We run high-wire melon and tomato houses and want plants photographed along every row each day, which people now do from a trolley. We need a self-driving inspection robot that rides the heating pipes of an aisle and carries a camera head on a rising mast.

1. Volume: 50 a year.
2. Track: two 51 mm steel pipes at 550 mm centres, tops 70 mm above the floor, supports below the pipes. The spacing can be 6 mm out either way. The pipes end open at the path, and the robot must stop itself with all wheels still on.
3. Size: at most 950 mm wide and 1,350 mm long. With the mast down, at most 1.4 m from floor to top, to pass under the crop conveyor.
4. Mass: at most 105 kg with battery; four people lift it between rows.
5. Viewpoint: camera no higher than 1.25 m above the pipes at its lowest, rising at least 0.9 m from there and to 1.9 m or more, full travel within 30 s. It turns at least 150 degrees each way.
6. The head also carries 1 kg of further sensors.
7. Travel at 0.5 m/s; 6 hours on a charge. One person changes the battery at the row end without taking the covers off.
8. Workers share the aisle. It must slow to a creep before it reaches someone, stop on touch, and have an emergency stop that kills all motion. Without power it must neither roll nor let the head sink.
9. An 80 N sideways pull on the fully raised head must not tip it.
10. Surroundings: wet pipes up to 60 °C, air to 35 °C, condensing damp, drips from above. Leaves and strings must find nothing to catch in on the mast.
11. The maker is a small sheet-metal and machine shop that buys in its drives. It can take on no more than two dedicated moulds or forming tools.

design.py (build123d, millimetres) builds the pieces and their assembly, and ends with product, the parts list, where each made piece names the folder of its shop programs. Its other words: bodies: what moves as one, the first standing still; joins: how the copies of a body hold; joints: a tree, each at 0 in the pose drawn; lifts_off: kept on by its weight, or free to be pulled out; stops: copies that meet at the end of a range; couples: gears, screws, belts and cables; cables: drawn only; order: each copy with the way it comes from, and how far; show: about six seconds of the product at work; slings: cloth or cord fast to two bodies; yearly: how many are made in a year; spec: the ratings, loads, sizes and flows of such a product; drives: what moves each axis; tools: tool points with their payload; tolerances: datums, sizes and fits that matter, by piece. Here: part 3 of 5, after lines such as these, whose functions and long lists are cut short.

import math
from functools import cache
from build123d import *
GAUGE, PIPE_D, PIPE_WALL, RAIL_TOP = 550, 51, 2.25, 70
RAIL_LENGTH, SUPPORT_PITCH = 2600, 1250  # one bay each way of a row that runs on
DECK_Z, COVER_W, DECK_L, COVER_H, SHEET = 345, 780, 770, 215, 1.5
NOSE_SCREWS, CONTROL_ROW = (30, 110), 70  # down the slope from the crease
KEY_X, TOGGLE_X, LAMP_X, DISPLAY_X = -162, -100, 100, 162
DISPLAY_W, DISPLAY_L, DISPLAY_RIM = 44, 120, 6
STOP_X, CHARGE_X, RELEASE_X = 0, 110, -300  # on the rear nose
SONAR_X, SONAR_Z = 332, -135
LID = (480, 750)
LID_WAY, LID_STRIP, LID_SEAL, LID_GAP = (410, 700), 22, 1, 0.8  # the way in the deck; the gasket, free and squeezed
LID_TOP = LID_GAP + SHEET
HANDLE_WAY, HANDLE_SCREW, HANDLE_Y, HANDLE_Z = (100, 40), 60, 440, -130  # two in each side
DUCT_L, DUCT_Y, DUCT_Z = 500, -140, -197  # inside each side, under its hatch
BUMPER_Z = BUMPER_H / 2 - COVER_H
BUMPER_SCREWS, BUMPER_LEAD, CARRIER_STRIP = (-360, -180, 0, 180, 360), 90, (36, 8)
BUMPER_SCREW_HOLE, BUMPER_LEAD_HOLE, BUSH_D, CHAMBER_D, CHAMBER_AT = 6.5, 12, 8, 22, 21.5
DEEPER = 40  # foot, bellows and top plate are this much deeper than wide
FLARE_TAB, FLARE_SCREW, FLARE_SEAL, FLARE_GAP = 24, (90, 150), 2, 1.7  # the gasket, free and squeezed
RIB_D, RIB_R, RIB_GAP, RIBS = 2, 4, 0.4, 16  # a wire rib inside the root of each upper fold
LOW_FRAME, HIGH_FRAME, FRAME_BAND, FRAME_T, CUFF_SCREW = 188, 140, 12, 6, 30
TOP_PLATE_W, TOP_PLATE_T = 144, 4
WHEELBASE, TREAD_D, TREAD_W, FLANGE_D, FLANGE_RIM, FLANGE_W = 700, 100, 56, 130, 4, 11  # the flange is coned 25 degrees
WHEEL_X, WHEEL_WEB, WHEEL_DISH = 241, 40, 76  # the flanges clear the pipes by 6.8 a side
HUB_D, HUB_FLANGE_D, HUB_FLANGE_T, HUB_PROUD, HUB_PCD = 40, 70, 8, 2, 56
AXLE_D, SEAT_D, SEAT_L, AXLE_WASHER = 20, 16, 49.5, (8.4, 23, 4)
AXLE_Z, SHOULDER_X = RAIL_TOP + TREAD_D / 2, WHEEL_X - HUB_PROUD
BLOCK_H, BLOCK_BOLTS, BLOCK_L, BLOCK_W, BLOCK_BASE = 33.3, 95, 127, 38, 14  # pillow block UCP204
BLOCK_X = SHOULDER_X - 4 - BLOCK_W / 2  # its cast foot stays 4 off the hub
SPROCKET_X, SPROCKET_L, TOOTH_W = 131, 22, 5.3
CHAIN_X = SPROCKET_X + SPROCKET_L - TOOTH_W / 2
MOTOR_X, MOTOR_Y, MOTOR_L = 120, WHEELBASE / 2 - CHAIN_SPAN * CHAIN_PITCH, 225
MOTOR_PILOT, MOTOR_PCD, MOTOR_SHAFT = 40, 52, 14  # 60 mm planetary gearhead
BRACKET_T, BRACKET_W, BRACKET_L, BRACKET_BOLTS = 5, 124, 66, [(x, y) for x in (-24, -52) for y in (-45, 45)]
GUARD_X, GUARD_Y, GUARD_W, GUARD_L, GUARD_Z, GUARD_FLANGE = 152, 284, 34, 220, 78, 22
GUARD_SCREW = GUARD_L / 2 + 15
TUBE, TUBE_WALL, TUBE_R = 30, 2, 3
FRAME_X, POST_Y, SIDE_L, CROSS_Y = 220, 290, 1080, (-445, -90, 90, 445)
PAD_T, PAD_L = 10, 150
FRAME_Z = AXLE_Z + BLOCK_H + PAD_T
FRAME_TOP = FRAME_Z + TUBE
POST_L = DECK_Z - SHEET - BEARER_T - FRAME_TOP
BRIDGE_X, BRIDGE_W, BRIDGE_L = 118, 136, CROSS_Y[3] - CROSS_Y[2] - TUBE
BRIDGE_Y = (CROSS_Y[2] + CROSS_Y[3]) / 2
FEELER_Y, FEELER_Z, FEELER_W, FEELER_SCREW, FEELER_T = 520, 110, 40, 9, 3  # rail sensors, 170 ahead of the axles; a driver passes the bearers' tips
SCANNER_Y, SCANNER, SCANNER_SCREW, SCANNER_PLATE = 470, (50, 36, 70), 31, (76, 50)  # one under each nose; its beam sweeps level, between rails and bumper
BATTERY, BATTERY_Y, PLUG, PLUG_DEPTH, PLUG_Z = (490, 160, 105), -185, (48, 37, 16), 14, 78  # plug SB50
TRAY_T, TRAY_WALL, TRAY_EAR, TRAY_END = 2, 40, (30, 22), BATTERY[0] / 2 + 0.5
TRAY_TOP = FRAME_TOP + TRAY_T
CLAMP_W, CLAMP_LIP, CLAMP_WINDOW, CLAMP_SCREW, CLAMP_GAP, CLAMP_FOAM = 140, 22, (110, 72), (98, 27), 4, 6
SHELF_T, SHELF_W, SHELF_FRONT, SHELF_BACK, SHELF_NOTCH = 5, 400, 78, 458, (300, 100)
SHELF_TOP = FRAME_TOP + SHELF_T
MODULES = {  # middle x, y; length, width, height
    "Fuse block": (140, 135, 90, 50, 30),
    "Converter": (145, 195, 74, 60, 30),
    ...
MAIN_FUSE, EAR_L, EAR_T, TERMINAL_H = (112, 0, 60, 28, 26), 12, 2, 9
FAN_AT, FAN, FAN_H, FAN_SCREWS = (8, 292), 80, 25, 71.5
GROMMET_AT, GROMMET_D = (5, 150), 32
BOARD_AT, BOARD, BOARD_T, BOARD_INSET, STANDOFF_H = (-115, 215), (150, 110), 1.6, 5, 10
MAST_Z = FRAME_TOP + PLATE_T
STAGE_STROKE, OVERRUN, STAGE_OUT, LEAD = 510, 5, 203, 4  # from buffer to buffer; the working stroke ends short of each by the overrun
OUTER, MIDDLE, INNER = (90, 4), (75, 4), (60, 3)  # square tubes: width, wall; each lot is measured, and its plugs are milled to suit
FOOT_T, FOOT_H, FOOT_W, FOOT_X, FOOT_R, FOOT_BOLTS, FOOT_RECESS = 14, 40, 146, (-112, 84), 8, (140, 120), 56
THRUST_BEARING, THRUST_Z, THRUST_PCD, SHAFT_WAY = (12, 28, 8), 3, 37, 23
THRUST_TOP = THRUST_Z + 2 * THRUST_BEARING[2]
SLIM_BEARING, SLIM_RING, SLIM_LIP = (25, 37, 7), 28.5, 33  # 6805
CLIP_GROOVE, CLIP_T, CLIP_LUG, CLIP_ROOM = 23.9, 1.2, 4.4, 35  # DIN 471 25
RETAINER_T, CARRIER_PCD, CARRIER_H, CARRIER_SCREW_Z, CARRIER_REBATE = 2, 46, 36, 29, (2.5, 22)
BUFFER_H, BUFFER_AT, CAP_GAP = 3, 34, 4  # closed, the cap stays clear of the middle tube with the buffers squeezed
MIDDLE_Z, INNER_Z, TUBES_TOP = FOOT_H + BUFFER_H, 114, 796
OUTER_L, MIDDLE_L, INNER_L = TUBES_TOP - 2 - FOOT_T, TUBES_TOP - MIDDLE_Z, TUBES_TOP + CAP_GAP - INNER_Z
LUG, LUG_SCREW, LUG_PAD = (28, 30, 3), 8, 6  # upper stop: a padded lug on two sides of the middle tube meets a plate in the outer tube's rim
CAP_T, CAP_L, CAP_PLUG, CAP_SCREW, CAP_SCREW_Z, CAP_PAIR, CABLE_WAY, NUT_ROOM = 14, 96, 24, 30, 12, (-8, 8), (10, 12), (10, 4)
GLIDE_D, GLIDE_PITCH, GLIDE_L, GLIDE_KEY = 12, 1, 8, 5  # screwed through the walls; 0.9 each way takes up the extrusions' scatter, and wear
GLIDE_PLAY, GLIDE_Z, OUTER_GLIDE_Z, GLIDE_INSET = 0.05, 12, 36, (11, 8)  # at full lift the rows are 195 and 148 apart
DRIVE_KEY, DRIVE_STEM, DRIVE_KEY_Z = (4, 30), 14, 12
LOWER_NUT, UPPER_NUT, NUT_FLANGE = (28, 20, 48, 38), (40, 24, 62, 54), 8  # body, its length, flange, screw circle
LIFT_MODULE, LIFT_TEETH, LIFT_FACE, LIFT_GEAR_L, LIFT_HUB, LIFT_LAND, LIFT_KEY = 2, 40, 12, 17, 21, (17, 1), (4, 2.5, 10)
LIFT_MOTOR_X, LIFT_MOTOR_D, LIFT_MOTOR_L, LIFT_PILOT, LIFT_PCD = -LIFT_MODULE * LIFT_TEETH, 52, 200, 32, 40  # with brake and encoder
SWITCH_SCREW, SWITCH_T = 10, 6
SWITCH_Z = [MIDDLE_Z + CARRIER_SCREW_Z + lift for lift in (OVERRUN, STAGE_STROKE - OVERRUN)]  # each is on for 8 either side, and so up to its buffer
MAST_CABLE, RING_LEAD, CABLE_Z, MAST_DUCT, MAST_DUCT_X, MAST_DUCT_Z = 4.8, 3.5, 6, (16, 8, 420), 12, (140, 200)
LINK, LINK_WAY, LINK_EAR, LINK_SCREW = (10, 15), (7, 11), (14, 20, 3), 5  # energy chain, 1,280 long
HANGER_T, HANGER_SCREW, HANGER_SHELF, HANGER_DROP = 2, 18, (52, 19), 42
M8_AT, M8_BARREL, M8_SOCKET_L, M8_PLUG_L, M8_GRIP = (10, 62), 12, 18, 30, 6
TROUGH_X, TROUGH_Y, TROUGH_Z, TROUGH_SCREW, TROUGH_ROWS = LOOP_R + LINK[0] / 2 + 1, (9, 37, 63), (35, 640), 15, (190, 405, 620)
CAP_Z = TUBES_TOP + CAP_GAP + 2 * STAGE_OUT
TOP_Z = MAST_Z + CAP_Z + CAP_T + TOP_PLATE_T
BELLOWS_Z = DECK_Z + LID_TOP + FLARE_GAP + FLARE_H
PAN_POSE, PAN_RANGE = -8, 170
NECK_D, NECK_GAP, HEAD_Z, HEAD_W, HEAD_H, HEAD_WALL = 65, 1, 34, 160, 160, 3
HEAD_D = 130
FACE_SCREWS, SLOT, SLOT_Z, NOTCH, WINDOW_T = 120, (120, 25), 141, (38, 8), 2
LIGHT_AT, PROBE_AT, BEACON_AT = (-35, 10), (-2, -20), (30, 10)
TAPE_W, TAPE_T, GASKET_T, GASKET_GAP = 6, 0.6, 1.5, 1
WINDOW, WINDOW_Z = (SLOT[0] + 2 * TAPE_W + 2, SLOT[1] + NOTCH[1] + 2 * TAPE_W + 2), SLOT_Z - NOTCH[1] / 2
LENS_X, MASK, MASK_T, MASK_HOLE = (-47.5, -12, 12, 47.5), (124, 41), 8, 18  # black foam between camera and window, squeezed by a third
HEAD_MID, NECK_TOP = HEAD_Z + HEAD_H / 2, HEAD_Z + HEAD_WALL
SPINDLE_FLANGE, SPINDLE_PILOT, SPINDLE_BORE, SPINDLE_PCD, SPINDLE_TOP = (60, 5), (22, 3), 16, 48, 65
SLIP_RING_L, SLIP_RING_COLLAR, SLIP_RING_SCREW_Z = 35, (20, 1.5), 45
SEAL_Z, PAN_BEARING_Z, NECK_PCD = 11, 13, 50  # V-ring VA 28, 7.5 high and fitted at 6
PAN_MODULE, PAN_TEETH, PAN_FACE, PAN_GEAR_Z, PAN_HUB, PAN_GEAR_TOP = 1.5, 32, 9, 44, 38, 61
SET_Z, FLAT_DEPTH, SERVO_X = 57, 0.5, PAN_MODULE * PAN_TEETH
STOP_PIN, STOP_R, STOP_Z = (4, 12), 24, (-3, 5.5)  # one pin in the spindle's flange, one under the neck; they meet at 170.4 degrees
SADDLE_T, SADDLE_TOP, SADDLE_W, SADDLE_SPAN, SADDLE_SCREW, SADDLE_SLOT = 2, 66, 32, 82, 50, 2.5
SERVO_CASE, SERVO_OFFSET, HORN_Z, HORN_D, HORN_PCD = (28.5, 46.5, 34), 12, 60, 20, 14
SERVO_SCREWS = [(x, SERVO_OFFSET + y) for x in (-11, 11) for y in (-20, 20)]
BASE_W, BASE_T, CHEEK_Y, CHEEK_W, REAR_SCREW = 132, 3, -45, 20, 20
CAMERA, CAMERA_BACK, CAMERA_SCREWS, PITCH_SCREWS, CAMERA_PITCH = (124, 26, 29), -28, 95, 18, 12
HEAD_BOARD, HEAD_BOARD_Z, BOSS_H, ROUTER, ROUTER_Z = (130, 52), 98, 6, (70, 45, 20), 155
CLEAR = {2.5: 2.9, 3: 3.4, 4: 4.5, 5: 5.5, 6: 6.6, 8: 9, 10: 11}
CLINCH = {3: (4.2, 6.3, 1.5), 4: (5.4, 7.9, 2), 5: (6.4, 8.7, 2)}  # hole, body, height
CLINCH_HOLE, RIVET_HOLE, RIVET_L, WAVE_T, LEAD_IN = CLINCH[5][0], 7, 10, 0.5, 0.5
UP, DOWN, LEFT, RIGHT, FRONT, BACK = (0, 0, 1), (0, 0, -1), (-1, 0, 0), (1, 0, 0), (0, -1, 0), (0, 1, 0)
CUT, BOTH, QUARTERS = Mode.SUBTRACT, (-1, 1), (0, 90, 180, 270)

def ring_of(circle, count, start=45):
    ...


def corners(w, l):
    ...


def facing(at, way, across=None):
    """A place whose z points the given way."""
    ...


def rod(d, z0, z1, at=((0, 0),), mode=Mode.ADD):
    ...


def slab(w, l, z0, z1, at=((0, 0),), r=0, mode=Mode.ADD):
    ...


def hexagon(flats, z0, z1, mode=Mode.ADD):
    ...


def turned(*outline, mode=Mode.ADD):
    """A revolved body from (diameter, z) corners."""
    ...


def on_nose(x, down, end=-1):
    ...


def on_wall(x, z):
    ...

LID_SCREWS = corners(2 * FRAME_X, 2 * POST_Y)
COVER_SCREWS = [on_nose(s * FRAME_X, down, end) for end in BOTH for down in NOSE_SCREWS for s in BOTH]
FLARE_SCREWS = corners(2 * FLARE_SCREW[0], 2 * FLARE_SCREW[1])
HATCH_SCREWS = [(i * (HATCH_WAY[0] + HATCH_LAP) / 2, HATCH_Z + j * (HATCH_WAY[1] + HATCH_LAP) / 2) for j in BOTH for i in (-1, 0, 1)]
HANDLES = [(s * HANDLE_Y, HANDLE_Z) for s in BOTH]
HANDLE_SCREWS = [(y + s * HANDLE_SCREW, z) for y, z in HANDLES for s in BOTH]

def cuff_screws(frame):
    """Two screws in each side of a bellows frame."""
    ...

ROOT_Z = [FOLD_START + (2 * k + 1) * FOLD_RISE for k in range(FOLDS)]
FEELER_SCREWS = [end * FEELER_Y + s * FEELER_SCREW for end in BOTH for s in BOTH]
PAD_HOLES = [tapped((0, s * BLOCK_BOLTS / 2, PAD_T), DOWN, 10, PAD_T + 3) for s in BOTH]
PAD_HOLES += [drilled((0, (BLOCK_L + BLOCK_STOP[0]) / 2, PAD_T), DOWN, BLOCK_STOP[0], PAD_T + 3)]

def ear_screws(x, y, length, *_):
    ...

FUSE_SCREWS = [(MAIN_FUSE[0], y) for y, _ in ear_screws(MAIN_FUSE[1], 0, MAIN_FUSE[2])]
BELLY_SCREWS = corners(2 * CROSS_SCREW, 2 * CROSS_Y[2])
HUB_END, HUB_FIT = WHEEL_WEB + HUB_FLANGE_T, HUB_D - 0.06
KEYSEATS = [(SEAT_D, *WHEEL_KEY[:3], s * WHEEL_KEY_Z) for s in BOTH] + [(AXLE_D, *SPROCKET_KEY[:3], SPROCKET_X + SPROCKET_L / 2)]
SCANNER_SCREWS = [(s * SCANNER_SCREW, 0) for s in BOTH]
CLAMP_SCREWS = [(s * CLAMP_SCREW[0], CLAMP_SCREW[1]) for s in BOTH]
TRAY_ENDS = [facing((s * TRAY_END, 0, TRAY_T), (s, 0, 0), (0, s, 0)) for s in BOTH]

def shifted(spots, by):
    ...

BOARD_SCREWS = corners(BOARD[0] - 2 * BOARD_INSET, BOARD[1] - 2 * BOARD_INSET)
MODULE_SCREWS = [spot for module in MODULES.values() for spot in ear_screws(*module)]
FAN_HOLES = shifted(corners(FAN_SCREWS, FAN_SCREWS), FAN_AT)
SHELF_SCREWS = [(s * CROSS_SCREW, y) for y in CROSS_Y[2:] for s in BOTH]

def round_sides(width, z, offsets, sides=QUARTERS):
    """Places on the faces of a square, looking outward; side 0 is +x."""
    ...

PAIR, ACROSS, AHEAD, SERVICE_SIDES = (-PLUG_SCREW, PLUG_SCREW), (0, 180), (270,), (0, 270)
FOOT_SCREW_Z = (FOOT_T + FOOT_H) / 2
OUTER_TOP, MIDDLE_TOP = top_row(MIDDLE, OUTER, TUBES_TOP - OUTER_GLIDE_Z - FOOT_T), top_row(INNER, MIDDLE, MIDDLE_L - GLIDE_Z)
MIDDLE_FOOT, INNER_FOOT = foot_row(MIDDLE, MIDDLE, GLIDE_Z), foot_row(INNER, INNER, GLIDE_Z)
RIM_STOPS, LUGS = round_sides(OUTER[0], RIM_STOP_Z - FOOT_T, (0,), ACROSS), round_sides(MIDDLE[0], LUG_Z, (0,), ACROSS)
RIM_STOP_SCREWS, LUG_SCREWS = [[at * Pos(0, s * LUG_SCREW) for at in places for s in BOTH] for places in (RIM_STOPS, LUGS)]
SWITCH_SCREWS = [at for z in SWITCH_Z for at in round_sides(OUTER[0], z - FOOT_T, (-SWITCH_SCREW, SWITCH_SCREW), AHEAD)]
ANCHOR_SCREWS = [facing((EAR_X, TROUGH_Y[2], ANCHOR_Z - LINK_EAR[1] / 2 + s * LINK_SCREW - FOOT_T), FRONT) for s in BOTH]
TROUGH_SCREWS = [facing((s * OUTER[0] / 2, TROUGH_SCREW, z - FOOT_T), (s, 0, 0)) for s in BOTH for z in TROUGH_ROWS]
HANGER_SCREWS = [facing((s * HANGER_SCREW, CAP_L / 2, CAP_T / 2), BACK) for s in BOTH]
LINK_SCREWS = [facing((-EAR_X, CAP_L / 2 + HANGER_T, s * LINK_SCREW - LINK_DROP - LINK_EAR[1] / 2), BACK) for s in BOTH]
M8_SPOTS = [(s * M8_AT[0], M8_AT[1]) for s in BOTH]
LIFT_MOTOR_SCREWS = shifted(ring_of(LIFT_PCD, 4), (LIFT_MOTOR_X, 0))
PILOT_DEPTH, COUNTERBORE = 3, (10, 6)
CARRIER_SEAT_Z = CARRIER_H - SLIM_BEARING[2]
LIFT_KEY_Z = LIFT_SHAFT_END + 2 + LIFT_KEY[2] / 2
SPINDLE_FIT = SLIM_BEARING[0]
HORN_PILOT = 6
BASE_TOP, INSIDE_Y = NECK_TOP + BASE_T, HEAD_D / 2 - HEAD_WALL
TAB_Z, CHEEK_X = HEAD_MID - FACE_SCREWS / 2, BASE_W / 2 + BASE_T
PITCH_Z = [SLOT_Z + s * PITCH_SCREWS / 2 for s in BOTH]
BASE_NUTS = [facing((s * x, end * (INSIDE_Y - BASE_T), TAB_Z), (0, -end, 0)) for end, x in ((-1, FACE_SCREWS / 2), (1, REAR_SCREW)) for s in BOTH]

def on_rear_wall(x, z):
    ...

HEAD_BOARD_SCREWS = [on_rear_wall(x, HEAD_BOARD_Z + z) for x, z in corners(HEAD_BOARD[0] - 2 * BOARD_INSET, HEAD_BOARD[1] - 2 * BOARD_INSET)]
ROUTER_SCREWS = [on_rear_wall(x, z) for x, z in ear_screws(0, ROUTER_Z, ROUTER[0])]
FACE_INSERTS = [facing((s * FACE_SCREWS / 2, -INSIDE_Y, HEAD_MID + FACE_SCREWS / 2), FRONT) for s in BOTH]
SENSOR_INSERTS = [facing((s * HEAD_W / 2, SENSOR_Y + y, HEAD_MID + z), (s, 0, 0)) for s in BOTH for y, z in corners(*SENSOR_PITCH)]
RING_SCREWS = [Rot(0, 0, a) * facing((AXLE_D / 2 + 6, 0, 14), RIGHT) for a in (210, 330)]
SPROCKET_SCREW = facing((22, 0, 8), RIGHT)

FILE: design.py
@cache
def make_mast_plug():
    """Its coupling nut is drawn as one with it"""
    with BuildPart() as body:
        turned((0, M8_GRIP), (8, M8_GRIP), (8, 0), (10, 0), (10, 10), (9, 10), (9, 22), (6, M8_PLUG_L), (0, M8_PLUG_L))
    return body.part


@cache
def make_stop_pad():
    with BuildPart() as pad:
        slab(LUG[0], LUG_PAD, 0, LUG[2])
    return pad.part


@cache
def make_lid_gasket():
    middle = (2 * FRAME_X, (LID[1] + LID_WAY[1]) / 2)
    with BuildPart() as gasket:
        slab(*[side + LID_STRIP for side in middle], -LID_SEAL, 0)
        slab(*[side - LID_STRIP for side in middle], -LID_SEAL, 0, mode=CUT)
        rod(7.5, -LID_SEAL, 0, LID_SCREWS, CUT)
    return gasket.part


@cache
def make_scanner():
    """It hangs by its ears from z = 0; its beam leaves the cone 47 below."""
    wide, body, high = SCANNER
    with BuildPart() as scanner:
        slab(2 * SCANNER_SCREW + 12, 20, -FEELER_T, 0, r=4)
        slab(wide, wide, -body, 0, r=4)
        turned((0, -body), (wide - 4, -body), (wide - 10, 2 - high), (wide - 14, -high), (0, -high))
        rod(CLEAR[4], -FEELER_T, 0, SCANNER_SCREWS, CUT)
    return scanner.part


@cache
def make_slip_ring():
    """It hangs by its collar in the spindle. Its rotor, which the head's lead turns, is drawn as one with it"""
    with BuildPart() as ring:
        rod(SPINDLE_BORE - 0.2, -SLIP_RING_L, 0)
        rod(SLIP_RING_COLLAR[0], 0, SLIP_RING_COLLAR[1])
    return ring.part


@cache
def make_pan_servo():
    with BuildPart() as servo:
        slab(*SERVO_CASE[:2], SADDLE_TOP, SADDLE_TOP + SERVO_CASE[2], [(0, SERVO_OFFSET)], 3)
        turned((0, SADDLE_TOP), (8.1, SADDLE_TOP), (8.1, SADDLE_TOP + 4), (14, SADDLE_TOP + 4), (14, SADDLE_TOP + 8), (0, SADDLE_TOP + 8), mode=CUT)
        rod(2.5, SADDLE_TOP, SADDLE_TOP + 8, SERVO_SCREWS, CUT)
    return servo.part


@cache
def make_servo_horn():
    with BuildPart() as horn:
        rod(HORN_PILOT - 0.05, HORN_Z - 3, HORN_Z)
        turned((0, HORN_Z), (HORN_D, HORN_Z), (HORN_D, SADDLE_TOP - 0.5), (8, SADDLE_TOP - 0.5), (8, SADDLE_TOP + 4.05), (13.9, SADDLE_TOP + 4.05), (13.9, SADDLE_TOP + 7.95), (0, SADDLE_TOP + 7.95))
        rod(2.5, HORN_Z, SADDLE_TOP, ring_of(HORN_PCD, 4), CUT)
    return horn.part


@cache
def make_v_ring():
    with BuildPart() as seal:
        low = SPINDLE_FLANGE[1]
        turned((27.7, low), (36.5, low), (35, low + 3.7), (31, low + 4.2), (36.5, SEAL_Z - 0.5), (36.5, SEAL_Z), (35, SEAL_Z), (27.7, low + 4.7))
    return seal.part


@cache
def make_depth_camera():
    """Its back is z = 0 and it looks along +z."""
    with BuildPart() as camera:
        with BuildSketch():
            SlotOverall(CAMERA[0], CAMERA[2])
        extrude(amount=CAMERA[1])
        rod(11, CAMERA[1] - 1, CAMERA[1], [(x, 0) for x in LENS_X], CUT)
        rod(4, 0, 7, [(s * CAMERA_SCREWS / 2, 0) for s in BOTH], CUT)
    return camera.part


@cache
def make_module(length, width, height, fins=False, screw=4):
    """A cased unit with two ears, and a terminal strip along the front of its top."""
    with BuildPart() as module:
        slab(length + 2 * EAR_L, min(width, 30), 0, EAR_T, r=4)
        slab(length, width, 0, height, r=3)
        slab(length - 10, 12, height, height + TERMINAL_H, [(0, 8 - width / 2)])
        if fins:
            slab(4, width - 20, height - 8, height, [(x, 10) for x in range(10 - length // 2, length // 2 - 9, 8)], mode=CUT)
        rod(CLEAR[screw], 0, EAR_T, ear_screws(0, 0, length), CUT)
    return module.part


@cache
def make_battery():
    with BuildPart() as pack:
        slab(BATTERY[0], BATTERY[1], 0, BATTERY[2], r=8)
        chamfer(pack.edges().group_by(Axis.Z)[-1], 3)
        slab(56, 96, 26, 42, [(BATTERY[0] / 2, 0)], 10)
        slab(20, 80, 26, 42, [(BATTERY[0] / 2 + 10, 0)], 4, CUT)
        slab(2 * PLUG_DEPTH, PLUG[1], PLUG_Z - PLUG[2] / 2, PLUG_Z + PLUG[2] / 2, [(BATTERY[0] / 2, 0)], mode=CUT)
    return pack.part


@cache
def make_battery_plug():
    """Its nose is z = 0. The grip of its sprung contacts is drawn as a tight shell"""
    with BuildPart() as body:
        slab(*[side + 0.05 for side in PLUG[1:]], 0, PLUG[0])
    return body.part


@cache
def make_clamp_foam():
    """It hangs under z = 0, and is squeezed by a third."""
    with BuildPart() as foam:
        slab(CLAMP_LIP - 4, CLAMP_W - 20, -CLAMP_FOAM, 0)
    return foam.part


@cache
def make_handle():
    with BuildPart() as handle:
        slab(2 * HANDLE_SCREW + 18, HANDLE_WAY[1] + 16, 0, 3, r=8)
        slab(*HANDLE_WAY, -28, 0, r=6)
        slab(HANDLE_WAY[0] - 6, HANDLE_WAY[1] - 6, -25, 3, r=4, mode=CUT)
        rod(CLEAR[5], 0, 3, [(s * HANDLE_SCREW, 0) for s in BOTH], CUT)
    return handle.part


@cache
def make_fan():
    """Frame and impeller as one"""
    with BuildPart() as fan:
        slab(FAN, FAN, 0, FAN_H, r=5)
        rod(FAN - 4, 0, FAN_H, mode=CUT)
        rod(32, 1, FAN_H)
        for angle in range(0, 360, 72):
            with Locations(Rot(0, 0, angle) * Pos(25, 0, 11) * Rot(35, 0, 0)):
                Box(21, 20, 1.2)
        slab(FAN - 2, 4, FAN_H - 2, FAN_H)
        slab(4, FAN - 2, FAN_H - 2, FAN_H)
        rod(CLEAR[4], 0, FAN_H, corners(FAN_SCREWS, FAN_SCREWS), CUT)
    return fan.part


@cache
def make_tube_plug():
    with BuildPart() as cap:
        slab(TUBE, TUBE, 0, 3, r=TUBE_R)
        slab(TUBE - 2 * TUBE_WALL, TUBE - 2 * TUBE_WALL, -6, 0, r=TUBE_R - TUBE_WALL)
        slab(TUBE - 4 * TUBE_WALL, TUBE - 4 * TUBE_WALL, -6, 0, mode=CUT)
    return cap.part


@cache
def make_fan_guard():
    with BuildPart() as guard:
        with BuildSketch():
            for r in range(FAN // 2 - 1, 5, -7):
                Circle(r)
                Circle(r - 1.6, mode=CUT)
            for angle in (45, 135):
                SlotCenterToCenter(FAN_SCREWS * math.sqrt(2), 3, rotation=angle)
            with Locations(*corners(FAN_SCREWS, FAN_SCREWS)):
                Circle(4.2)
                Circle(CLEAR[4] / 2, mode=CUT)
        extrude(amount=1.5)
    return guard.part


@cache
def make_cable_duct():
    with BuildPart() as duct:
        slab(25, DUCT_L, 0, 30)
        slab(22, DUCT_L, 1.5, 30, mode=CUT)
        slab(25, 8, 10, 30, [(0, y) for y in range(30 - DUCT_L // 2, DUCT_L // 2, 40)], mode=CUT)
    return duct.part


@cache
def make_lead_bush():
    """Its collar lies inside the cover, its shank in the bumper's carrier."""
    with BuildPart() as bush:
        end = -SHEET - CARRIER_STRIP[1] + 1
        turned((4, 2), (16, 2), (16, 0), (BUSH_D + 0.6, 0), (BUSH_D + 0.6, end + 1), (BUSH_D - 1, end), (4, end))
    return bush.part


@cache
def make_grommet():
    with BuildPart() as grommet:
        d = GROMMET_D
        turned((d - 6, 2), (d + 5, 2), (d + 5, 0), (d, 0), (d, -SHELF_T), (d + 1.6, -SHELF_T), (d - 1, -SHELF_T - 2), (d - 6, -SHELF_T - 2))
    return grommet.part


def fitting(thread, length, *head):
    """A panel fitting: its head stands on z = 0, its threaded barrel passes the panel."""
    turned((0, -length), (thread - 2, -length), (thread - 2, 6 - length), (thread, 6 - length), (thread, 0), *head)


@cache
def make_key_switch():
    with BuildPart() as switch:
        fitting(22, 42, (30, 0), (30, 2), (27, 4), (0, 4))
        rod(20, 1, 4, mode=CUT)
    return switch.part


@cache
def make_switch_key():
    with BuildPart() as key:
        rod(20, 1, 8)
        with BuildSketch(Plane.XZ):
            with Locations((0, 15)):
                RectangleRounded(20, 18, 4)
        extrude(amount=3, both=True)
    return key.part


@cache
def make_toggle():
    with BuildPart() as toggle:
        fitting(12, 30, (12, 6), (4, 6), (6, 19), (4, 21), (0, 21))
        hexagon(17, 0, 3)
    return toggle.part


@cache
def make_lamp():
    with BuildPart() as lamp:
        fitting(8, 22, (10, 0), (10, 2), (6, 3), (4, 5), (0, 5))
    return lamp.part


@cache
def make_display():
    with BuildPart() as display:
        slab(DISPLAY_W, DISPLAY_L, 0, 1.5, r=1)
        slab(DISPLAY_W - 2 * DISPLAY_RIM, DISPLAY_L - 4 * DISPLAY_RIM, -16, 0, r=2)
        slab(20, 16, 1, 1.5, r=1, mode=CUT)
        with BuildSketch(Plane.XZ):
            side = DISPLAY_W / 2 - DISPLAY_RIM
            Polygon((-side, -8), (side, -8), (side + 1, -SHEET), (-side - 1, -SHEET), align=None)
        extrude(amount=10, both=True)
        slab(1.5, 22, -10, 0, [(s * (side - 1.5), 0) for s in BOTH], mode=CUT)
    return display.part


@cache
def make_stop_button():
    with BuildPart() as button:
        fitting(22, 42, (30, 0), (30, 8), (20, 8), (20, 16), (40, 17), (40, 23), (30, 28), (0, 29))
    return button.part


@cache
def make_charging_socket():
    with BuildPart() as socket:
        fitting(22, 30, (30, 0), (30, 3), (26, 3), (26, 12), (24, 13), (0, 13))
    return socket.part


@cache
def make_brake_release():
    with BuildPart() as knob:
        fitting(22, 40, (28, 0), (28, 3), (10, 3), (10, 9), (30, 12), (30, 15), (26, 16), (0, 16))
    return knob.part


@cache
def make_sonar():
    with BuildPart() as sonar:
        fitting(18, 45, (22, 0), (22, 2), (20, 3), (15, 3), (15, 2), (0, 2))
    return sonar.part


FEELER_L, FEELER_GAP = 65, 7


@cache
def make_rail_sensor():
    with BuildPart() as sensor:
        turned((0, 0), (16.5, 0), (16.5, 8), (18, 8), (18, FEELER_L - 8), (12, FEELER_L), (0, FEELER_L))
    return sensor.part


@cache
def make_face_gasket():
    """Open at the bottom, where the head drains and breathes."""
    with BuildPart() as gasket:
        slab(HEAD_W, HEAD_H, 0, GASKET_T, r=4)
        slab(HEAD_W - 2 * HEAD_WALL, HEAD_H - 2 * HEAD_WALL, 0, GASKET_T, r=1.5, mode=CUT)
        slab(NECK_D + 1, HEAD_H / 2, 0, GASKET_T, [(0, -HEAD_H / 2)], mode=CUT)
    return gasket.part


@cache
def make_window_tape():
    with BuildPart() as tape:
        slab(*WINDOW, 0, TAPE_T, r=3)
        slab(*[side - 2 * TAPE_W for side in WINDOW], 0, TAPE_T, mode=CUT)
    return tape.part


@cache
def make_light_sensor():
    with BuildPart() as sensor:
        fitting(8, 16, (14, 0), (14, 3), (8, 3), (8, 21), (17, 22), (17, 33), (12, 36), (0, 36))
    return sensor.part


@cache
def make_climate_probe():
    with BuildPart() as probe:
        fitting(8, 16, (12, 0), (12, 3), (8, 4), (8, 25), (6, 27), (0, 27))
    return probe.part


@cache
def make_beacon():
    with BuildPart() as beacon:
        fitting(12, 18, (36, 0), (36, 8), (34, 8), (33, 30), (27, 34), (0, 35))
    return beacon.part


# Standard parts

CAP_HEAD = {2.5: (4.5, 2), 3: (5.5, 2.5), 4: (7, 3), 5: (8.5, 4), 6: (10, 5), 8: (13, 6), 10: (16, 8)}
RING_PARTING = {12: 17.2, 25: 28.9}
BUTTON_HEAD = {3: (5.7, 1.65, 2), 4: (7.6, 2.2, 2.5), 5: (9.5, 2.75, 3), 6: (10.5, 3.3, 4)}


@cache
def make_cap_screw(d, length):
    with BuildPart() as screw:
        head, key = CAP_HEAD[d]
        turned((0, -length), (0.8 * d, -length), (d, 0.1 * d - length), (d, 0), (head, 0), (head, 0.9 * d), (head - 0.2 * d, d), (0, d))
        hexagon(key, d / 2, d, CUT)
    return screw.part


@cache
def make_button_screw(d, length):
    with BuildPart() as screw:
        head, high, key = BUTTON_HEAD[d]
        turned((0, -length), (0.8 * d, -length), (d, 0.1 * d - length), (d, 0), (head, 0), (head, 0.15 * high), (0.8 * head, 0.6 * high), (1.25 * key, high), (0, high))
        hexagon(key, 0.4 * high, high, CUT)
    return screw.part


@cache
def make_sunk_screw(d, length):
    with BuildPart() as screw:
        turned((0, -length), (0.8 * d, -length), (d, 0.1 * d - length), (d, -0.62 * d), (2.24 * d, 0), (0, 0))
        hexagon(0.625 * d, -0.44 * d, 0, CUT)
    return screw.part


@cache
def make_set_screw(d, length):
    with BuildPart() as screw:
        turned((0, -length), (0.76 * d, -length), (d, 0.12 * d - length), (d, 0), (0, 0))
        hexagon(d / 2, -min(2, d / 2), 0, CUT)
    return screw.part


@cache
def make_ring(bore, outside, z0, z1):
    """Washers and inserts."""
    with BuildPart() as ring:
        rod(outside, z0, z1)
        rod(bore, z0, z1, mode=CUT)
    return ring.part


@cache
def make_bearing_ring(size, outer):
    """Half of a sealed ball bearing, parted on a diameter just outside its inner ring."""
    bore, outside, width = size
    parting = RING_PARTING[bore]
    with BuildPart() as ring:
        rod(outside if outer else parting - 0.1, 0, width)
        rod(parting if outer else bore, 0, width, mode=CUT)
        chamfer(ring.edges().filter_by(GeomType.CIRCLE).group_by(SortBy.RADIUS)[-1 if outer else 0], 0.3)
        if outer:  # the seals lie below the faces
            for z in (0, width - 0.3):
                rod(outside - 3.6, z, z + 0.3, mode=CUT)
    return ring.part

@cache
def make_pin(d, length):
    with BuildPart() as pin:
        rod(d, 0, length)
        chamfer(pin.edges().filter_by(GeomType.CIRCLE), min(d, length) / 10)
    return pin.part


@cache
def make_spring_pin(d, length):
    """As fitted; free, it is 0.4 larger."""
    with BuildPart() as pin:
        turned((0.6 * d, 0), (d - 0.5, 0), (d, 0.6), (d, length - 0.6), (d - 0.5, length), (0.6 * d, length))
        slab(0.3, d / 2, 0, length, [(0, d / 2)], mode=CUT)
    return pin.part


@cache
def make_nut(thread, flats, high):
    with BuildPart() as nut:
        hexagon(flats, 0, high)
        rod(thread, 0, high, mode=CUT)
    return nut.part


@cache
def make_clinch_nut(d=5):
    hole, body, high = CLINCH[d]
    with BuildPart() as nut:
        turned((d, -0.9), (hole, -0.9), (hole, 0), (body, 0), (body, high), (d, high))
    return nut.part


@cache
def make_rivet_nut():
    """Its flush head is z = 0."""
    with BuildPart() as nut:
        turned((5.3, 0), (RIVET_HOLE + 1, 0), (RIVET_HOLE, -0.5), (RIVET_HOLE, -RIVET_L), (5, -RIVET_L), (5, -3.5), (5.3, -3.5))  # without the bulge that setting raises
    return nut.part


@cache
def make_standoff():
    with BuildPart() as standoff:
        hexagon(5.5, 0, STANDOFF_H)
        rod(3, -5, 0)
        rod(3, STANDOFF_H - 7, STANDOFF_H, mode=CUT)
    return standoff.part


@cache
def make_key(w, length):
    with BuildPart() as key:
        with BuildSketch():
            SlotOverall(length, w)
        extrude(amount=w)
    return key.part


@cache
def make_circlip():
    with BuildPart() as clip:
        turned((CLIP_GROOVE, 0), (SLIM_RING, 0), (SLIM_RING, CLIP_T), (CLIP_GROOVE, CLIP_T))
        lugs = [(-CLIP_GROOVE / 2 - CLIP_LUG / 2, s * 3.6) for s in BOTH]
        rod(CLIP_LUG, 0, CLIP_T, lugs)
        rod(2, 0, CLIP_T, lugs, CUT)
        slab(SLIM_BEARING[1], 3, 0, CLIP_T, [(-SLIM_BEARING[1] / 2, 0)], mode=CUT)
    return clip.part


@cache
def make_buffer():
    with BuildPart() as buffer:
        turned((0, 0), (10, 0), (8.4, -BUFFER_H), (0, -BUFFER_H))
    return buffer.part


# Where every copy stands, and the body that carries it

PLACES = {}


def place(body, name, *places):
    PLACES.setdefault(name, []).extend((body, at) for at in places)


def under(spots, z):
    return [facing((x, y, z), DOWN) for x, y in spots]


def over(spots, z):
    return [Pos(x, y, z) for x, y in spots]


def within(base, places, lift=0):
    return [base * at * Pos(0, 0, lift) for at in places]


def behind(at, wall):
    return at * Pos(0, 0, -wall) * Rot(180, 0, 0)


HERE, COVER, MAST, TOP = Pos(0, 0, 0), Pos(0, 0, DECK_Z), Pos(0, 0, MAST_Z), Pos(0, 0, TOP_Z)
MID, INN, HEAD = MAST * Pos(0, 0, MIDDLE_Z + STAGE_OUT), MAST * Pos(0, 0, INNER_Z + 2 * STAGE_OUT), TOP * Rot(0, 0, PAN_POSE)
ENDS, ON_LID, CAP = [COVER * Rot(0, 0, a) for a in (0, 180)], COVER * Pos(0, 0, LID_TOP), MAST * Pos(0, 0, CAP_Z)

place("track", "Rail", *[facing((s * GAUGE / 2, 0, RAIL_TOP - PIPE_D / 2), BACK) for s in BOTH])
place("track", "Rail support", *[Pos(0, k * SUPPORT_PITCH) for k in (-1, 0, 1)])

place("chassis", "Side member", *[facing((s * FRAME_X, 0, FRAME_Z + TUBE / 2), (0, -s, 0), (s, 0, 0)) for s in BOTH])
place("chassis", "Tube plug", *[facing((s * FRAME_X, end * SIDE_L / 2, FRAME_Z + TUBE / 2), (0, end, 0), RIGHT) for s in BOTH for end in BOTH])
place("chassis", "Cross member", *[facing((0, y, FRAME_Z + TUBE / 2), RIGHT, BACK) for y in CROSS_Y])
place("chassis", "Post", *over(corners(2 * FRAME_X, 2 * POST_Y), FRAME_TOP + POST_L / 2))
place("chassis", "Deck bearer", *[COVER * Pos(s * FRAME_X, 0) for s in BOTH])
place("chassis", "Bearing pad", *over(corners(2 * BLOCK_X, WHEELBASE), FRAME_Z - PAD_T))
place("chassis", "Block stop", *under(shifted(corners(2 * BLOCK_X, WHEELBASE), PAD_HOLES[-1]["at"]), FRAME_Z - 1))
place("chassis", "Mast plate", Pos(0, 0, FRAME_TOP))
place("chassis", "Motor bridge", Pos(BRIDGE_X, BRIDGE_Y, FRAME_Z))
place("chassis", "Belly plate", Pos(0, 0, FRAME_Z - SHEET))
place("chassis", "Belly screw", *under(BELLY_SCREWS, FRAME_Z - SHEET))

for body, y in (("front axle", -WHEELBASE / 2), ("rear axle", WHEELBASE / 2)):
    axle = facing((0, y, AXLE_Z), RIGHT, UP)
    place(body, "Axle", axle)
    keys = [axle * facing((d / 2 - depth, 0, z), RIGHT, UP) for d, _, depth, _, z in KEYSEATS]
    place(body, "Wheel key", *keys[:2])
    for s in BOTH:
        wheel, block = facing((s * WHEEL_X, y, AXLE_Z), (s, 0, 0), UP), facing((s * BLOCK_X, y, AXLE_Z), (-s, 0, 0), (0, -s, 0))
        sole = under([(s * BLOCK_X, y + k * BLOCK_BOLTS / 2) for k in BOTH], AXLE_Z + BLOCK_H - BLOCK_BASE)
        place(body, "Rail wheel", wheel)
        place(body, "Tyre", wheel)
        place(body, "Wheel hub", wheel)
        place(body, "Wheel washer", *within(wheel, over(ring_of(HUB_PCD, 4), HUB_END)))
        place(body, "Wheel screw", *within(wheel, over(ring_of(HUB_PCD, 4), HUB_END + WAVE_T)))
        place(body, "Axle washer", wheel * Pos(0, 0, HUB_END))
        place(body, "Axle screw", wheel * Pos(0, 0, HUB_END + AXLE_WASHER[2]))
        place(body, "Pillow block ring", block)
        place(body, "Ring set screw", *within(block, RING_SCREWS))
        place("chassis", "Pillow block", block)
        place("chassis", "Block washer", *sole)
        place("chassis", "Block bolt", *within(HERE, sole, 2))
MOTOR = facing((MOTOR_X, MOTOR_Y, AXLE_Z), RIGHT, UP)
SPROCKETS = [facing((SPROCKET_X, y, AXLE_Z), RIGHT, UP) for y in (WHEELBASE / 2, MOTOR_Y)]
place("rear axle", "Sprocket key", keys[2])
for body, name, at, bore in (("rear axle", "Axle sprocket", SPROCKETS[0], AXLE_D), ("travel motor", "Motor sprocket", SPROCKETS[1], MOTOR_SHAFT)):
    place(body, name, at)
    place(body, "Sprocket set screw", at * facing((-bore / 2 - 10, 0, SPROCKET_SCREW.position.Z), LEFT))
place("travel motor", "Travel motor shaft", MOTOR)
place("chassis", "Travel motor", MOTOR)
place("chassis", "Motor bracket", Pos(MOTOR.position))
place("chassis", "Travel motor screw", *within(MOTOR, over(ring_of(MOTOR_PCD, 4), BRACKET_T)))
place("chassis", "Bracket washer", *under(shifted(BRACKET_BOLTS, (MOTOR_X, MOTOR_Y)), FRAME_Z - BRACKET_T))
place("chassis", "Bracket bolt", *under(shifted(BRACKET_BOLTS, (MOTOR_X, MOTOR_Y)), FRAME_Z - BRACKET_T - 1.6))
place("chassis", "Chain", facing((CHAIN_X, (MOTOR_Y + WHEELBASE / 2) / 2, AXLE_Z), RIGHT, BACK))
place("chassis", "Chain guard", Pos(GUARD_X, GUARD_Y, GUARD_Z))
place("chassis", "Guard screw", *under([(GUARD_X, GUARD_Y + s * GUARD_SCREW) for s in BOTH], FRAME_Z - SHEET))
for turn in (Rot(0, 0, 0), Rot(0, 0, 180)):
    place("chassis", "Rail sensor bracket", turn * Pos(FRAME_X, FEELER_Y, FRAME_TOP))
    place("chassis", "Sensor bracket screw", *within(turn, over([(FRAME_X, y) for y in FEELER_SCREWS[2:]], FRAME_TOP + FEELER_T)))
    place("chassis", "Rail sensor", turn * Pos(GAUGE / 2, FEELER_Y, RAIL_TOP + FEELER_GAP))
    place("chassis", "Rail sensor nut", *within(turn, under([(GAUGE / 2, FEELER_Y)], FEELER_Z) + over([(GAUGE / 2, FEELER_Y)], FEELER_Z + FEELER_T)))
    scanner = turn * Pos(0, SCANNER_Y, FRAME_Z - FEELER_T)
    place("chassis", "Scanner plate", scanner)
    place("chassis", "Scanner", scanner)
    place("chassis", "Scanner screw", *within(scanner, under(SCANNER_SCREWS, -FEELER_T)))

TRAY = Pos(0, BATTERY_Y, FRAME_TOP)
place("chassis", "Battery tray", TRAY)
place("chassis", "Battery", TRAY * Pos(0, 0, TRAY_T))
place("chassis", "Battery plug", TRAY * facing((BATTERY[0] / 2 - PLUG_DEPTH, 0, TRAY_T + PLUG_Z), RIGHT, BACK))
for s, end in zip(BOTH, within(TRAY, TRAY_ENDS)):
    place("chassis", "Tray nut", *[behind(end * Pos(at), TRAY_T) for at in CLAMP_SCREWS])
    place("chassis", "Battery clamp", end)
    place("chassis", "Clamp foam", Pos(s * (TRAY_END - TRAY_T - CLAMP_LIP / 2), BATTERY_Y, TRAY_TOP + BATTERY[2] + CLAMP_GAP))
    place("chassis", "Clamp screw", *within(end, over(CLAMP_SCREWS, TRAY_T)))
place("chassis", "Electronics shelf", Pos(0, 0, FRAME_TOP))
place("chassis", "Shelf screw", *over(SHELF_SCREWS, SHELF_TOP))
for name, (x, y, *_) in MODULES.items():
    place("chassis", name, Pos(x, y, SHELF_TOP))
place("chassis", "Module screw", *over(MODULE_SCREWS, SHELF_TOP + EAR_T))
place("chassis", "Main fuse", Pos(*MAIN_FUSE[:2], MAST_Z) * Rot(0, 0, 90))
place("chassis", "Fuse screw", *over(FUSE_SCREWS, MAST_Z + EAR_T))
place("chassis", "Fan", Pos(*FAN_AT, SHELF_TOP))
place("chassis", "Fan guard", Pos(*FAN_AT, SHELF_TOP + FAN_H))
place("chassis", "Fan screw", *over(FAN_HOLES, SHELF_TOP + FAN_H + 1.5))
place("chassis", "Grommet", Pos(*GROMMET_AT, SHELF_TOP))
place("chassis", "Standoff", *over(shifted(BOARD_SCREWS, BOARD_AT), SHELF_TOP))
place("chassis", "Motion board", Pos(*BOARD_AT, SHELF_TOP + STANDOFF_H))
place("chassis", "Board screw", *over(shifted(BOARD_SCREWS, BOARD_AT), SHELF_TOP + STANDOFF_H + BOARD_T))

SIDE_NUTS = [(s * FRAME_X, s * y) for s in BOTH for y in FEELER_SCREWS[2:]]
place("chassis", "Side rivet nut", *over(SIDE_NUTS, FRAME_TOP))
place("chassis", "Belly rivet nut", *under(BELLY_SCREWS, FRAME_Z))
place("chassis", "Shelf rivet nut", *over(SHELF_SCREWS, FRAME_TOP))

place("chassis", "Deck", COVER)
place("chassis", "Deck lid", ON_LID)
place("chassis", "Lid gasket", ON_LID * Pos(0, 0, -SHEET))
place("chassis", "Lid screw", *within(ON_LID, over(LID_SCREWS, 0)))
place("chassis", "Coaming", *[ON_LID * Rot(0, 0, a) for a in ACROSS])
for s in BOTH:
    side = COVER * facing((s * COVER_W / 2, 0, 0), (s, 0, 0), (0, s, 0))
    place("chassis", "Cover side", side * Pos(0, 0, -SHEET))
    place("chassis", "Side nut", *[behind(side * Pos(at), SHEET) for at in HATCH_SCREWS + HANDLE_SCREWS])
    place("chassis", "Hatch", side)
    place("chassis", "Hatch screw", *within(side, over(HATCH_SCREWS, SHEET)))
    place("chassis", "Handle", *within(side, over(HANDLES, 0)))
    place("chassis", "Handle screw", *within(side, over(HANDLE_SCREWS, 3)))
    place("chassis", "Cable duct", COVER * facing((s * (COVER_W / 2 - SHEET), DUCT_Y, DUCT_Z), (-s, 0, 0), UP))
place("chassis", "Cover end", *ENDS)
place("chassis", "Cover screw", *within(COVER, COVER_SCREWS))
for end in ENDS:
    place("chassis", "Bumper carrier", end * Pos(0, 0, BUMPER_Z))
    place("chassis", "Bumper", end * Pos(0, 0, BUMPER_Z))
    place("chassis", "Lead bush", end * behind(on_wall(BUMPER_LEAD, BUMPER_Z), SHEET))
    place("chassis", "Bumper screw", *[end * behind(on_wall(x, BUMPER_Z), SHEET) for x in BUMPER_SCREWS])
    for s in BOTH:
        corner = on_wall(s * COVER_W / 2, BUMPER_Z)
        place("chassis", "Bumper cap", end * facing(corner.position, corner.x_axis.direction * s, corner.z_axis.direction))
        place("chassis", "Sonar", end * on_wall(s * SONAR_X, SONAR_Z))
        place("chassis", "Sonar nut", end * behind(on_wall(s * SONAR_X, SONAR_Z), SHEET))
CONTROLS = {name: COVER * on_nose(x, CONTROL_ROW, end) for name, x, end in (("Key switch", KEY_X, -1), ("Toggle", TOGGLE_X, -1), ("Lamp", LAMP_X, -1), ("Display", DISPLAY_X, -1), ("Stop button", STOP_X, 1), ("Charging socket", CHARGE_X, 1), ("Brake release", RELEASE_X, 1))}
for name, at in CONTROLS.items():
    place("chassis", name, at)
place("chassis", "Switch key", CONTROLS["Key switch"])
place("chassis", "Panel nut", *[behind(CONTROLS[name], SHEET) for name in ("Key switch", "Stop button", "Charging socket", "Brake release")])
place("chassis", "Toggle nut", behind(CONTROLS["Toggle"], SHEET))
place("chassis", "Lamp nut", behind(CONTROLS["Lamp"], SHEET))
place("chassis", "Flare gasket", ON_LID)
place("chassis", "Flared foot", ON_LID * Pos(0, 0, FLARE_GAP))
place("chassis", "Flare nut", *within(ON_LID, over(FLARE_SCREWS, FLARE_GAP + SHEET)))
place("chassis", "Flare screw", *within(ON_LID, under(FLARE_SCREWS, -SHEET)))
place("inner stage", "Bellows front", *[Rot(0, 0, a) * Pos(DEEPER / 2, 0, BELLOWS_Z) for a in (270, 90)])
place("inner stage", "Bellows side", *[Rot(0, 0, a) * Pos(0, 0, BELLOWS_Z) for a in ACROSS])
place("inner stage", "Bellows rib", *[Pos(0, 0, BELLOWS_Z + z) for z in ROOT_Z[-RIBS:]])
place("chassis", "Lower bellows frame", Pos(0, 0, BELLOWS_Z))
place("chassis", "Lower cuff screw", *under(cuff_screws(LOW_FRAME), BELLOWS_Z - SHEET))
place("inner stage", "Upper bellows frame", TOP * Pos(0, 0, -TOP_PLATE_T - FRAME_T))
place("inner stage", "Upper cuff screw", *over(cuff_screws(HIGH_FRAME), TOP_Z))


def glides_inward(base, places, tube, inside):
    """Screwed in until they meet the tube inside."""
    return within(base, places, (inside[0] - tube[0]) / 2 + GLIDE_PLAY)


def glides_outward(base, places, tube, outside):
    """Screwed out until they meet the bore of the tube outside."""
    return within(base, places, (outside[0] - tube[0]) / 2 - outside[1] - GLIDE_PLAY - GLIDE_L)


COLUMN, LIFT_MOTOR = MAST * Pos(0, 0, FOOT_T), MAST * Pos(LIFT_MOTOR_X, 0, 0)
IN_MESH, GEAR_Z = LIFT_MOTOR * Rot(0, 0, 180 / LIFT_TEETH), THRUST_Z - LIFT_GEAR_L
place("chassis", "Column foot", MAST)
place("chassis", "Foot washer", *over(corners(*FOOT_BOLTS), MAST_Z + FOOT_T))
place("chassis", "Foot bolt", *over(corners(*FOOT_BOLTS), MAST_Z + FOOT_T + 1.6))
place("chassis", "Thrust bearing outer", *[MAST * Pos(0, 0, THRUST_Z + k * THRUST_BEARING[2]) for k in (0, 1)])
place("lower screw", "Thrust bearing inner", *[MAST * Pos(0, 0, THRUST_Z + k * THRUST_BEARING[2]) for k in (0, 1)])
place("chassis", "Thrust retainer", MAST * Pos(0, 0, THRUST_TOP))
place("chassis", "Thrust retainer screw", *over(ring_of(THRUST_PCD, 3, 0), MAST_Z + THRUST_TOP + RETAINER_T))
place("chassis", "Buffer", *under(corners(2 * BUFFER_AT, 2 * BUFFER_AT), MAST_Z + FOOT_H))
place("chassis", "Outer tube", COLUMN)
place("chassis", "Outer tube screw", *within(MAST, round_sides(OUTER[0], FOOT_SCREW_Z, PAIR)))
place("chassis", "Outer glide", *glides_inward(COLUMN, OUTER_TOP, OUTER, MIDDLE))
place("chassis", "Lift stop", *within(COLUMN, RIM_STOPS, -OUTER[1] - LUG[2]))
place("chassis", "Stop washer", *within(COLUMN, RIM_STOP_SCREWS))
place("chassis", "Stop screw", *within(COLUMN, RIM_STOP_SCREWS, 1))
place("chassis", "Limit switch", *[MAST * at for z in SWITCH_Z for at in round_sides(OUTER[0], z, (0,), AHEAD)])
place("chassis", "Switch screw", *within(COLUMN, SWITCH_SCREWS, SWITCH_T - 1))
place("chassis", "Mast duct", MAST * Pos(0, -OUTER[0] / 2, MAST_DUCT_Z[0]) * Rot(0, 0, 180), MAST * Pos(MAST_DUCT_X, TROUGH_Y[2] + SHEET, MAST_DUCT_Z[1]))
place("chassis", "Anchor nut", *[behind(COLUMN * at, SHEET) for at in ANCHOR_SCREWS])
place("chassis", "Anchor screw", *within(COLUMN, ANCHOR_SCREWS, LINK_EAR[2]))
place("chassis", "Chain trough", COLUMN)
place("chassis", "Trough screw", *within(COLUMN, TROUGH_SCREWS, SHEET))
place("chassis", "Lift motor", LIFT_MOTOR * Pos(0, 0, FOOT_T))
place("chassis", "Lift motor screw", *under(LIFT_MOTOR_SCREWS, MAST_Z + COUNTERBORE[1]))
place("lift motor", "Lift motor shaft", IN_MESH * Pos(0, 0, FOOT_T))
for body, name, at in (("lower screw", "Screw gear", MAST), ("lift motor", "Motor gear", IN_MESH)):
    place(body, name, at * Pos(0, 0, GEAR_Z))
    place(body, "Gear washer", at * facing((0, 0, GEAR_Z), DOWN))
    place(body, "Gear screw", at * facing((0, 0, GEAR_Z - 1.2), DOWN))
place("lower screw", "Lower screw", MAST)
place("lower screw", "Gear key", MAST * facing((THRUST_BEARING[0] / 2 - LIFT_KEY[1], 0, LIFT_KEY_Z), RIGHT, UP))
for name in ("Middle tube", "Middle carrier", "Lower nut"):
    place("middle stage", name, MID)
place("middle stage", "Lower nut screw", *within(MID, under(ring_of(LOWER_NUT[3], 4), -NUT_FLANGE)))
place("middle stage", "Middle tube screw", *within(MID, round_sides(MIDDLE[0], CARRIER_SCREW_Z, PAIR, ACROSS), -0.1))
place("middle stage", "Middle glide", *glides_outward(MID, MIDDLE_FOOT, MIDDLE, OUTER), *glides_inward(MID, MIDDLE_TOP, MIDDLE, INNER))
place("middle stage", "Stop lug", *within(MID, LUGS))
place("middle stage", "Lug screw", *within(MID, LUG_SCREWS, LUG[2] - 0.1))
place("middle stage", "Stop pad", *[MID * at * Pos(0, (LUG[1] + LUG_PAD) / 2) for at in LUGS])
place("middle stage", "Magnet", *within(MID, round_sides(MIDDLE[0], CARRIER_SCREW_Z, (0,), AHEAD), -MIDDLE[1]))
place("middle stage", "Carrier bearing outer", MID * Pos(0, 0, CARRIER_SEAT_Z))
place("middle stage", "Carrier retainer", MID * Pos(0, 0, CARRIER_H))
place("middle stage", "Carrier retainer screw", *within(MID, over(ring_of(CARRIER_PCD, 3, 0), CARRIER_H + RETAINER_T)))
place("upper screw", "Carrier bearing inner", MID * Pos(0, 0, CARRIER_SEAT_Z))
place("upper screw", "Upper screw", MID * Pos(0, 0, CARRIER_H))
place("upper screw", "Drive key", MID * facing((0, DRIVE_KEY[0] / 2, CARRIER_H + DRIVE_KEY_Z), FRONT, RIGHT))
place("upper screw", "Screw circlip", MID * Pos(0, 0, CARRIER_SEAT_Z - CLIP_T))
for name in ("Inner tube", "Inner carrier", "Upper nut"):
    place("inner stage", name, INN)
place("inner stage", "Upper nut screw", *within(INN, under(ring_of(UPPER_NUT[3], 4), -NUT_FLANGE)))
place("inner stage", "Inner tube screw", *within(INN, round_sides(INNER[0], CARRIER_SCREW_Z, PAIR, ACROSS), -0.1))
place("inner stage", "Inner glide", *glides_outward(INN, INNER_FOOT, INNER, MIDDLE))
place("inner stage", "Mast cap", CAP)
place("inner stage", "Cap screw", *within(INN, round_sides(INNER[0], INNER_L - CAP_SCREW_Z, CAP_PAIR, ACROSS), -0.1))
place("inner stage", "Chain hanger", CAP)
place("inner stage", "Hanger screw", *within(CAP, HANGER_SCREWS, HANGER_T))
place("inner stage", "Energy chain", MAST)
place("inner stage", "Link screw", *within(CAP, LINK_SCREWS, LINK_EAR[2]))
for name, at in zip(("Supply", "Data"), within(CAP, over(M8_SPOTS, -HANGER_DROP - HANGER_T))):
    place("inner stage", f"{name} socket", at)
    place("inner stage", "Socket nut", at * Pos(0, 0, HANGER_T))
    place("inner stage", f"{name} plug", at * Pos(0, 0, M8_BARREL - M8_GRIP))
place("inner stage", "Spindle nut", *under(ring_of(SPINDLE_PCD, 4), TOP_Z - TOP_PLATE_T))
place("inner stage", "Top plate screw", *over(corners(2 * CAP_SCREW, 2 * CAP_SCREW), TOP_Z))
place("inner stage", "Spindle screw", *over(ring_of(SPINDLE_PCD, 4), TOP_Z + SPINDLE_FLANGE[1] - 0.1))
for name in ("Top plate", "Spindle", "V-ring", "Pan gear"):
    place("inner stage", name, TOP)
place("inner stage", "Pan set screw", TOP * facing((0, FLAT_DEPTH - SPINDLE_FIT / 2 - 6, SET_Z), FRONT))
place("inner stage", "Stop pin", TOP * Pos(0, STOP_R, STOP_Z[0]))
place("inner stage", "Spindle circlip", TOP * Pos(0, 0, PAN_GEAR_TOP))
place("inner stage", "Slip ring", TOP * Pos(0, 0, SPINDLE_TOP))
place("inner stage", "Slip ring screw", TOP * facing((0, SPINDLE_BORE / 2 - 0.1 + 4, SLIP_RING_SCREW_Z), BACK))
for z in (PAN_BEARING_Z, NECK_TOP - SLIM_BEARING[2]):
    place("inner stage", "Pan bearing inner", TOP * Pos(0, 0, z))
    place("head", "Pan bearing outer", HEAD * Pos(0, 0, z))
place("inner stage", "Inner spacer", TOP * Pos(0, 0, PAN_BEARING_Z + SLIM_BEARING[2]))

SERVO, FACE, ROOF = HEAD * Pos(SERVO_X, 0), HEAD * facing((0, -INSIDE_Y, HEAD_MID), FRONT, RIGHT), HEAD_Z + HEAD_H
HORN = SERVO * Rot(0, 0, PAN_POSE + 180 / PAN_TEETH)
for name in ("Neck", "Head base", "Camera cradle", "Head housing"):
    place("head", name, HEAD)
place("head", "Bearing spacer", HEAD * Pos(0, 0, PAN_BEARING_Z + SLIM_BEARING[2]))
place("head", "Neck screw", *within(HEAD, over(ring_of(NECK_PCD, 4), BASE_TOP)))
place("head", "Stop pin", HEAD * Pos(0, -STOP_R, STOP_Z[1]))
place("head", "Base nut", *within(HEAD, BASE_NUTS))
place("head", "Servo saddle", SERVO)
place("head", "Saddle screw", *within(SERVO, over([(0, s * SADDLE_SCREW) for s in BOTH], BASE_TOP + SADDLE_T)))
place("head", "Pan servo", SERVO)
place("head", "Servo screw", *within(SERVO, under(SERVO_SCREWS, SADDLE_TOP - SADDLE_T)))
place("servo", "Servo horn", HORN)
place("servo", "Servo gear", HORN)
place("servo", "Horn screw", *within(HORN, under(ring_of(HORN_PCD, 4), PAN_GEAR_Z)))
place("head", "Depth camera", HEAD * facing((0, CAMERA_BACK, SLOT_Z), FRONT, RIGHT))
place("head", "Camera screw", *[HEAD * facing((s * CAMERA_SCREWS / 2, CAMERA_BACK + BASE_T, SLOT_Z), BACK) for s in BOTH])
place("head", "Pitch screw", *[HEAD * facing((s * (CHEEK_X + BASE_T), CHEEK_Y, z), (s, 0, 0)) for s in BOTH for z in PITCH_Z])
for name, out in (("Housing washer", 0), ("Housing screw", WAVE_T)):
    place("head", name, *[HEAD * facing((s * REAR_SCREW, HEAD_D / 2 + out, TAB_Z), BACK) for s in BOTH])
place("head", "Wall insert", *within(HEAD, HEAD_BOARD_SCREWS + ROUTER_SCREWS))
place("head", "Face insert", *within(HEAD, FACE_INSERTS))
place("head", "Sensor insert", *within(HEAD, SENSOR_INSERTS))
place("head", "Head board", HEAD * on_rear_wall(0, HEAD_BOARD_Z))
place("head", "Head board screw", *within(HEAD, HEAD_BOARD_SCREWS, BOARD_T))
place("head", "Router", HEAD * on_rear_wall(0, ROUTER_Z))
place("head", "Router screw", *within(HEAD, ROUTER_SCREWS, EAR_T))
for name, nut, at in (("Light sensor", "Probe nut", LIGHT_AT), ("Climate probe", "Probe nut", PROBE_AT), ("Beacon", "Beacon nut", BEACON_AT)):
    place("head", name, HEAD * Pos(*at, ROOF))
    place("head", nut, behind(HEAD * Pos(*at, ROOF), HEAD_WALL))
place("head", "Face gasket", FACE * Pos(0, 0, -GASKET_GAP))
place("head", "Face plate", FACE)
for name in ("Window tape", "Camera window"):
    place("head", name, FACE * Pos(0, WINDOW_Z - HEAD_MID, -TAPE_T))
place("head", "Lens mask", FACE * Pos(0, WINDOW_Z - HEAD_MID, -TAPE_T - WINDOW_T))
place("head", "Face screw", *within(FACE, over(corners(FACE_SCREWS, FACE_SCREWS), HEAD_WALL)))


def copies(name, piece):
    return [at * piece for _, at in PLACES[name]]
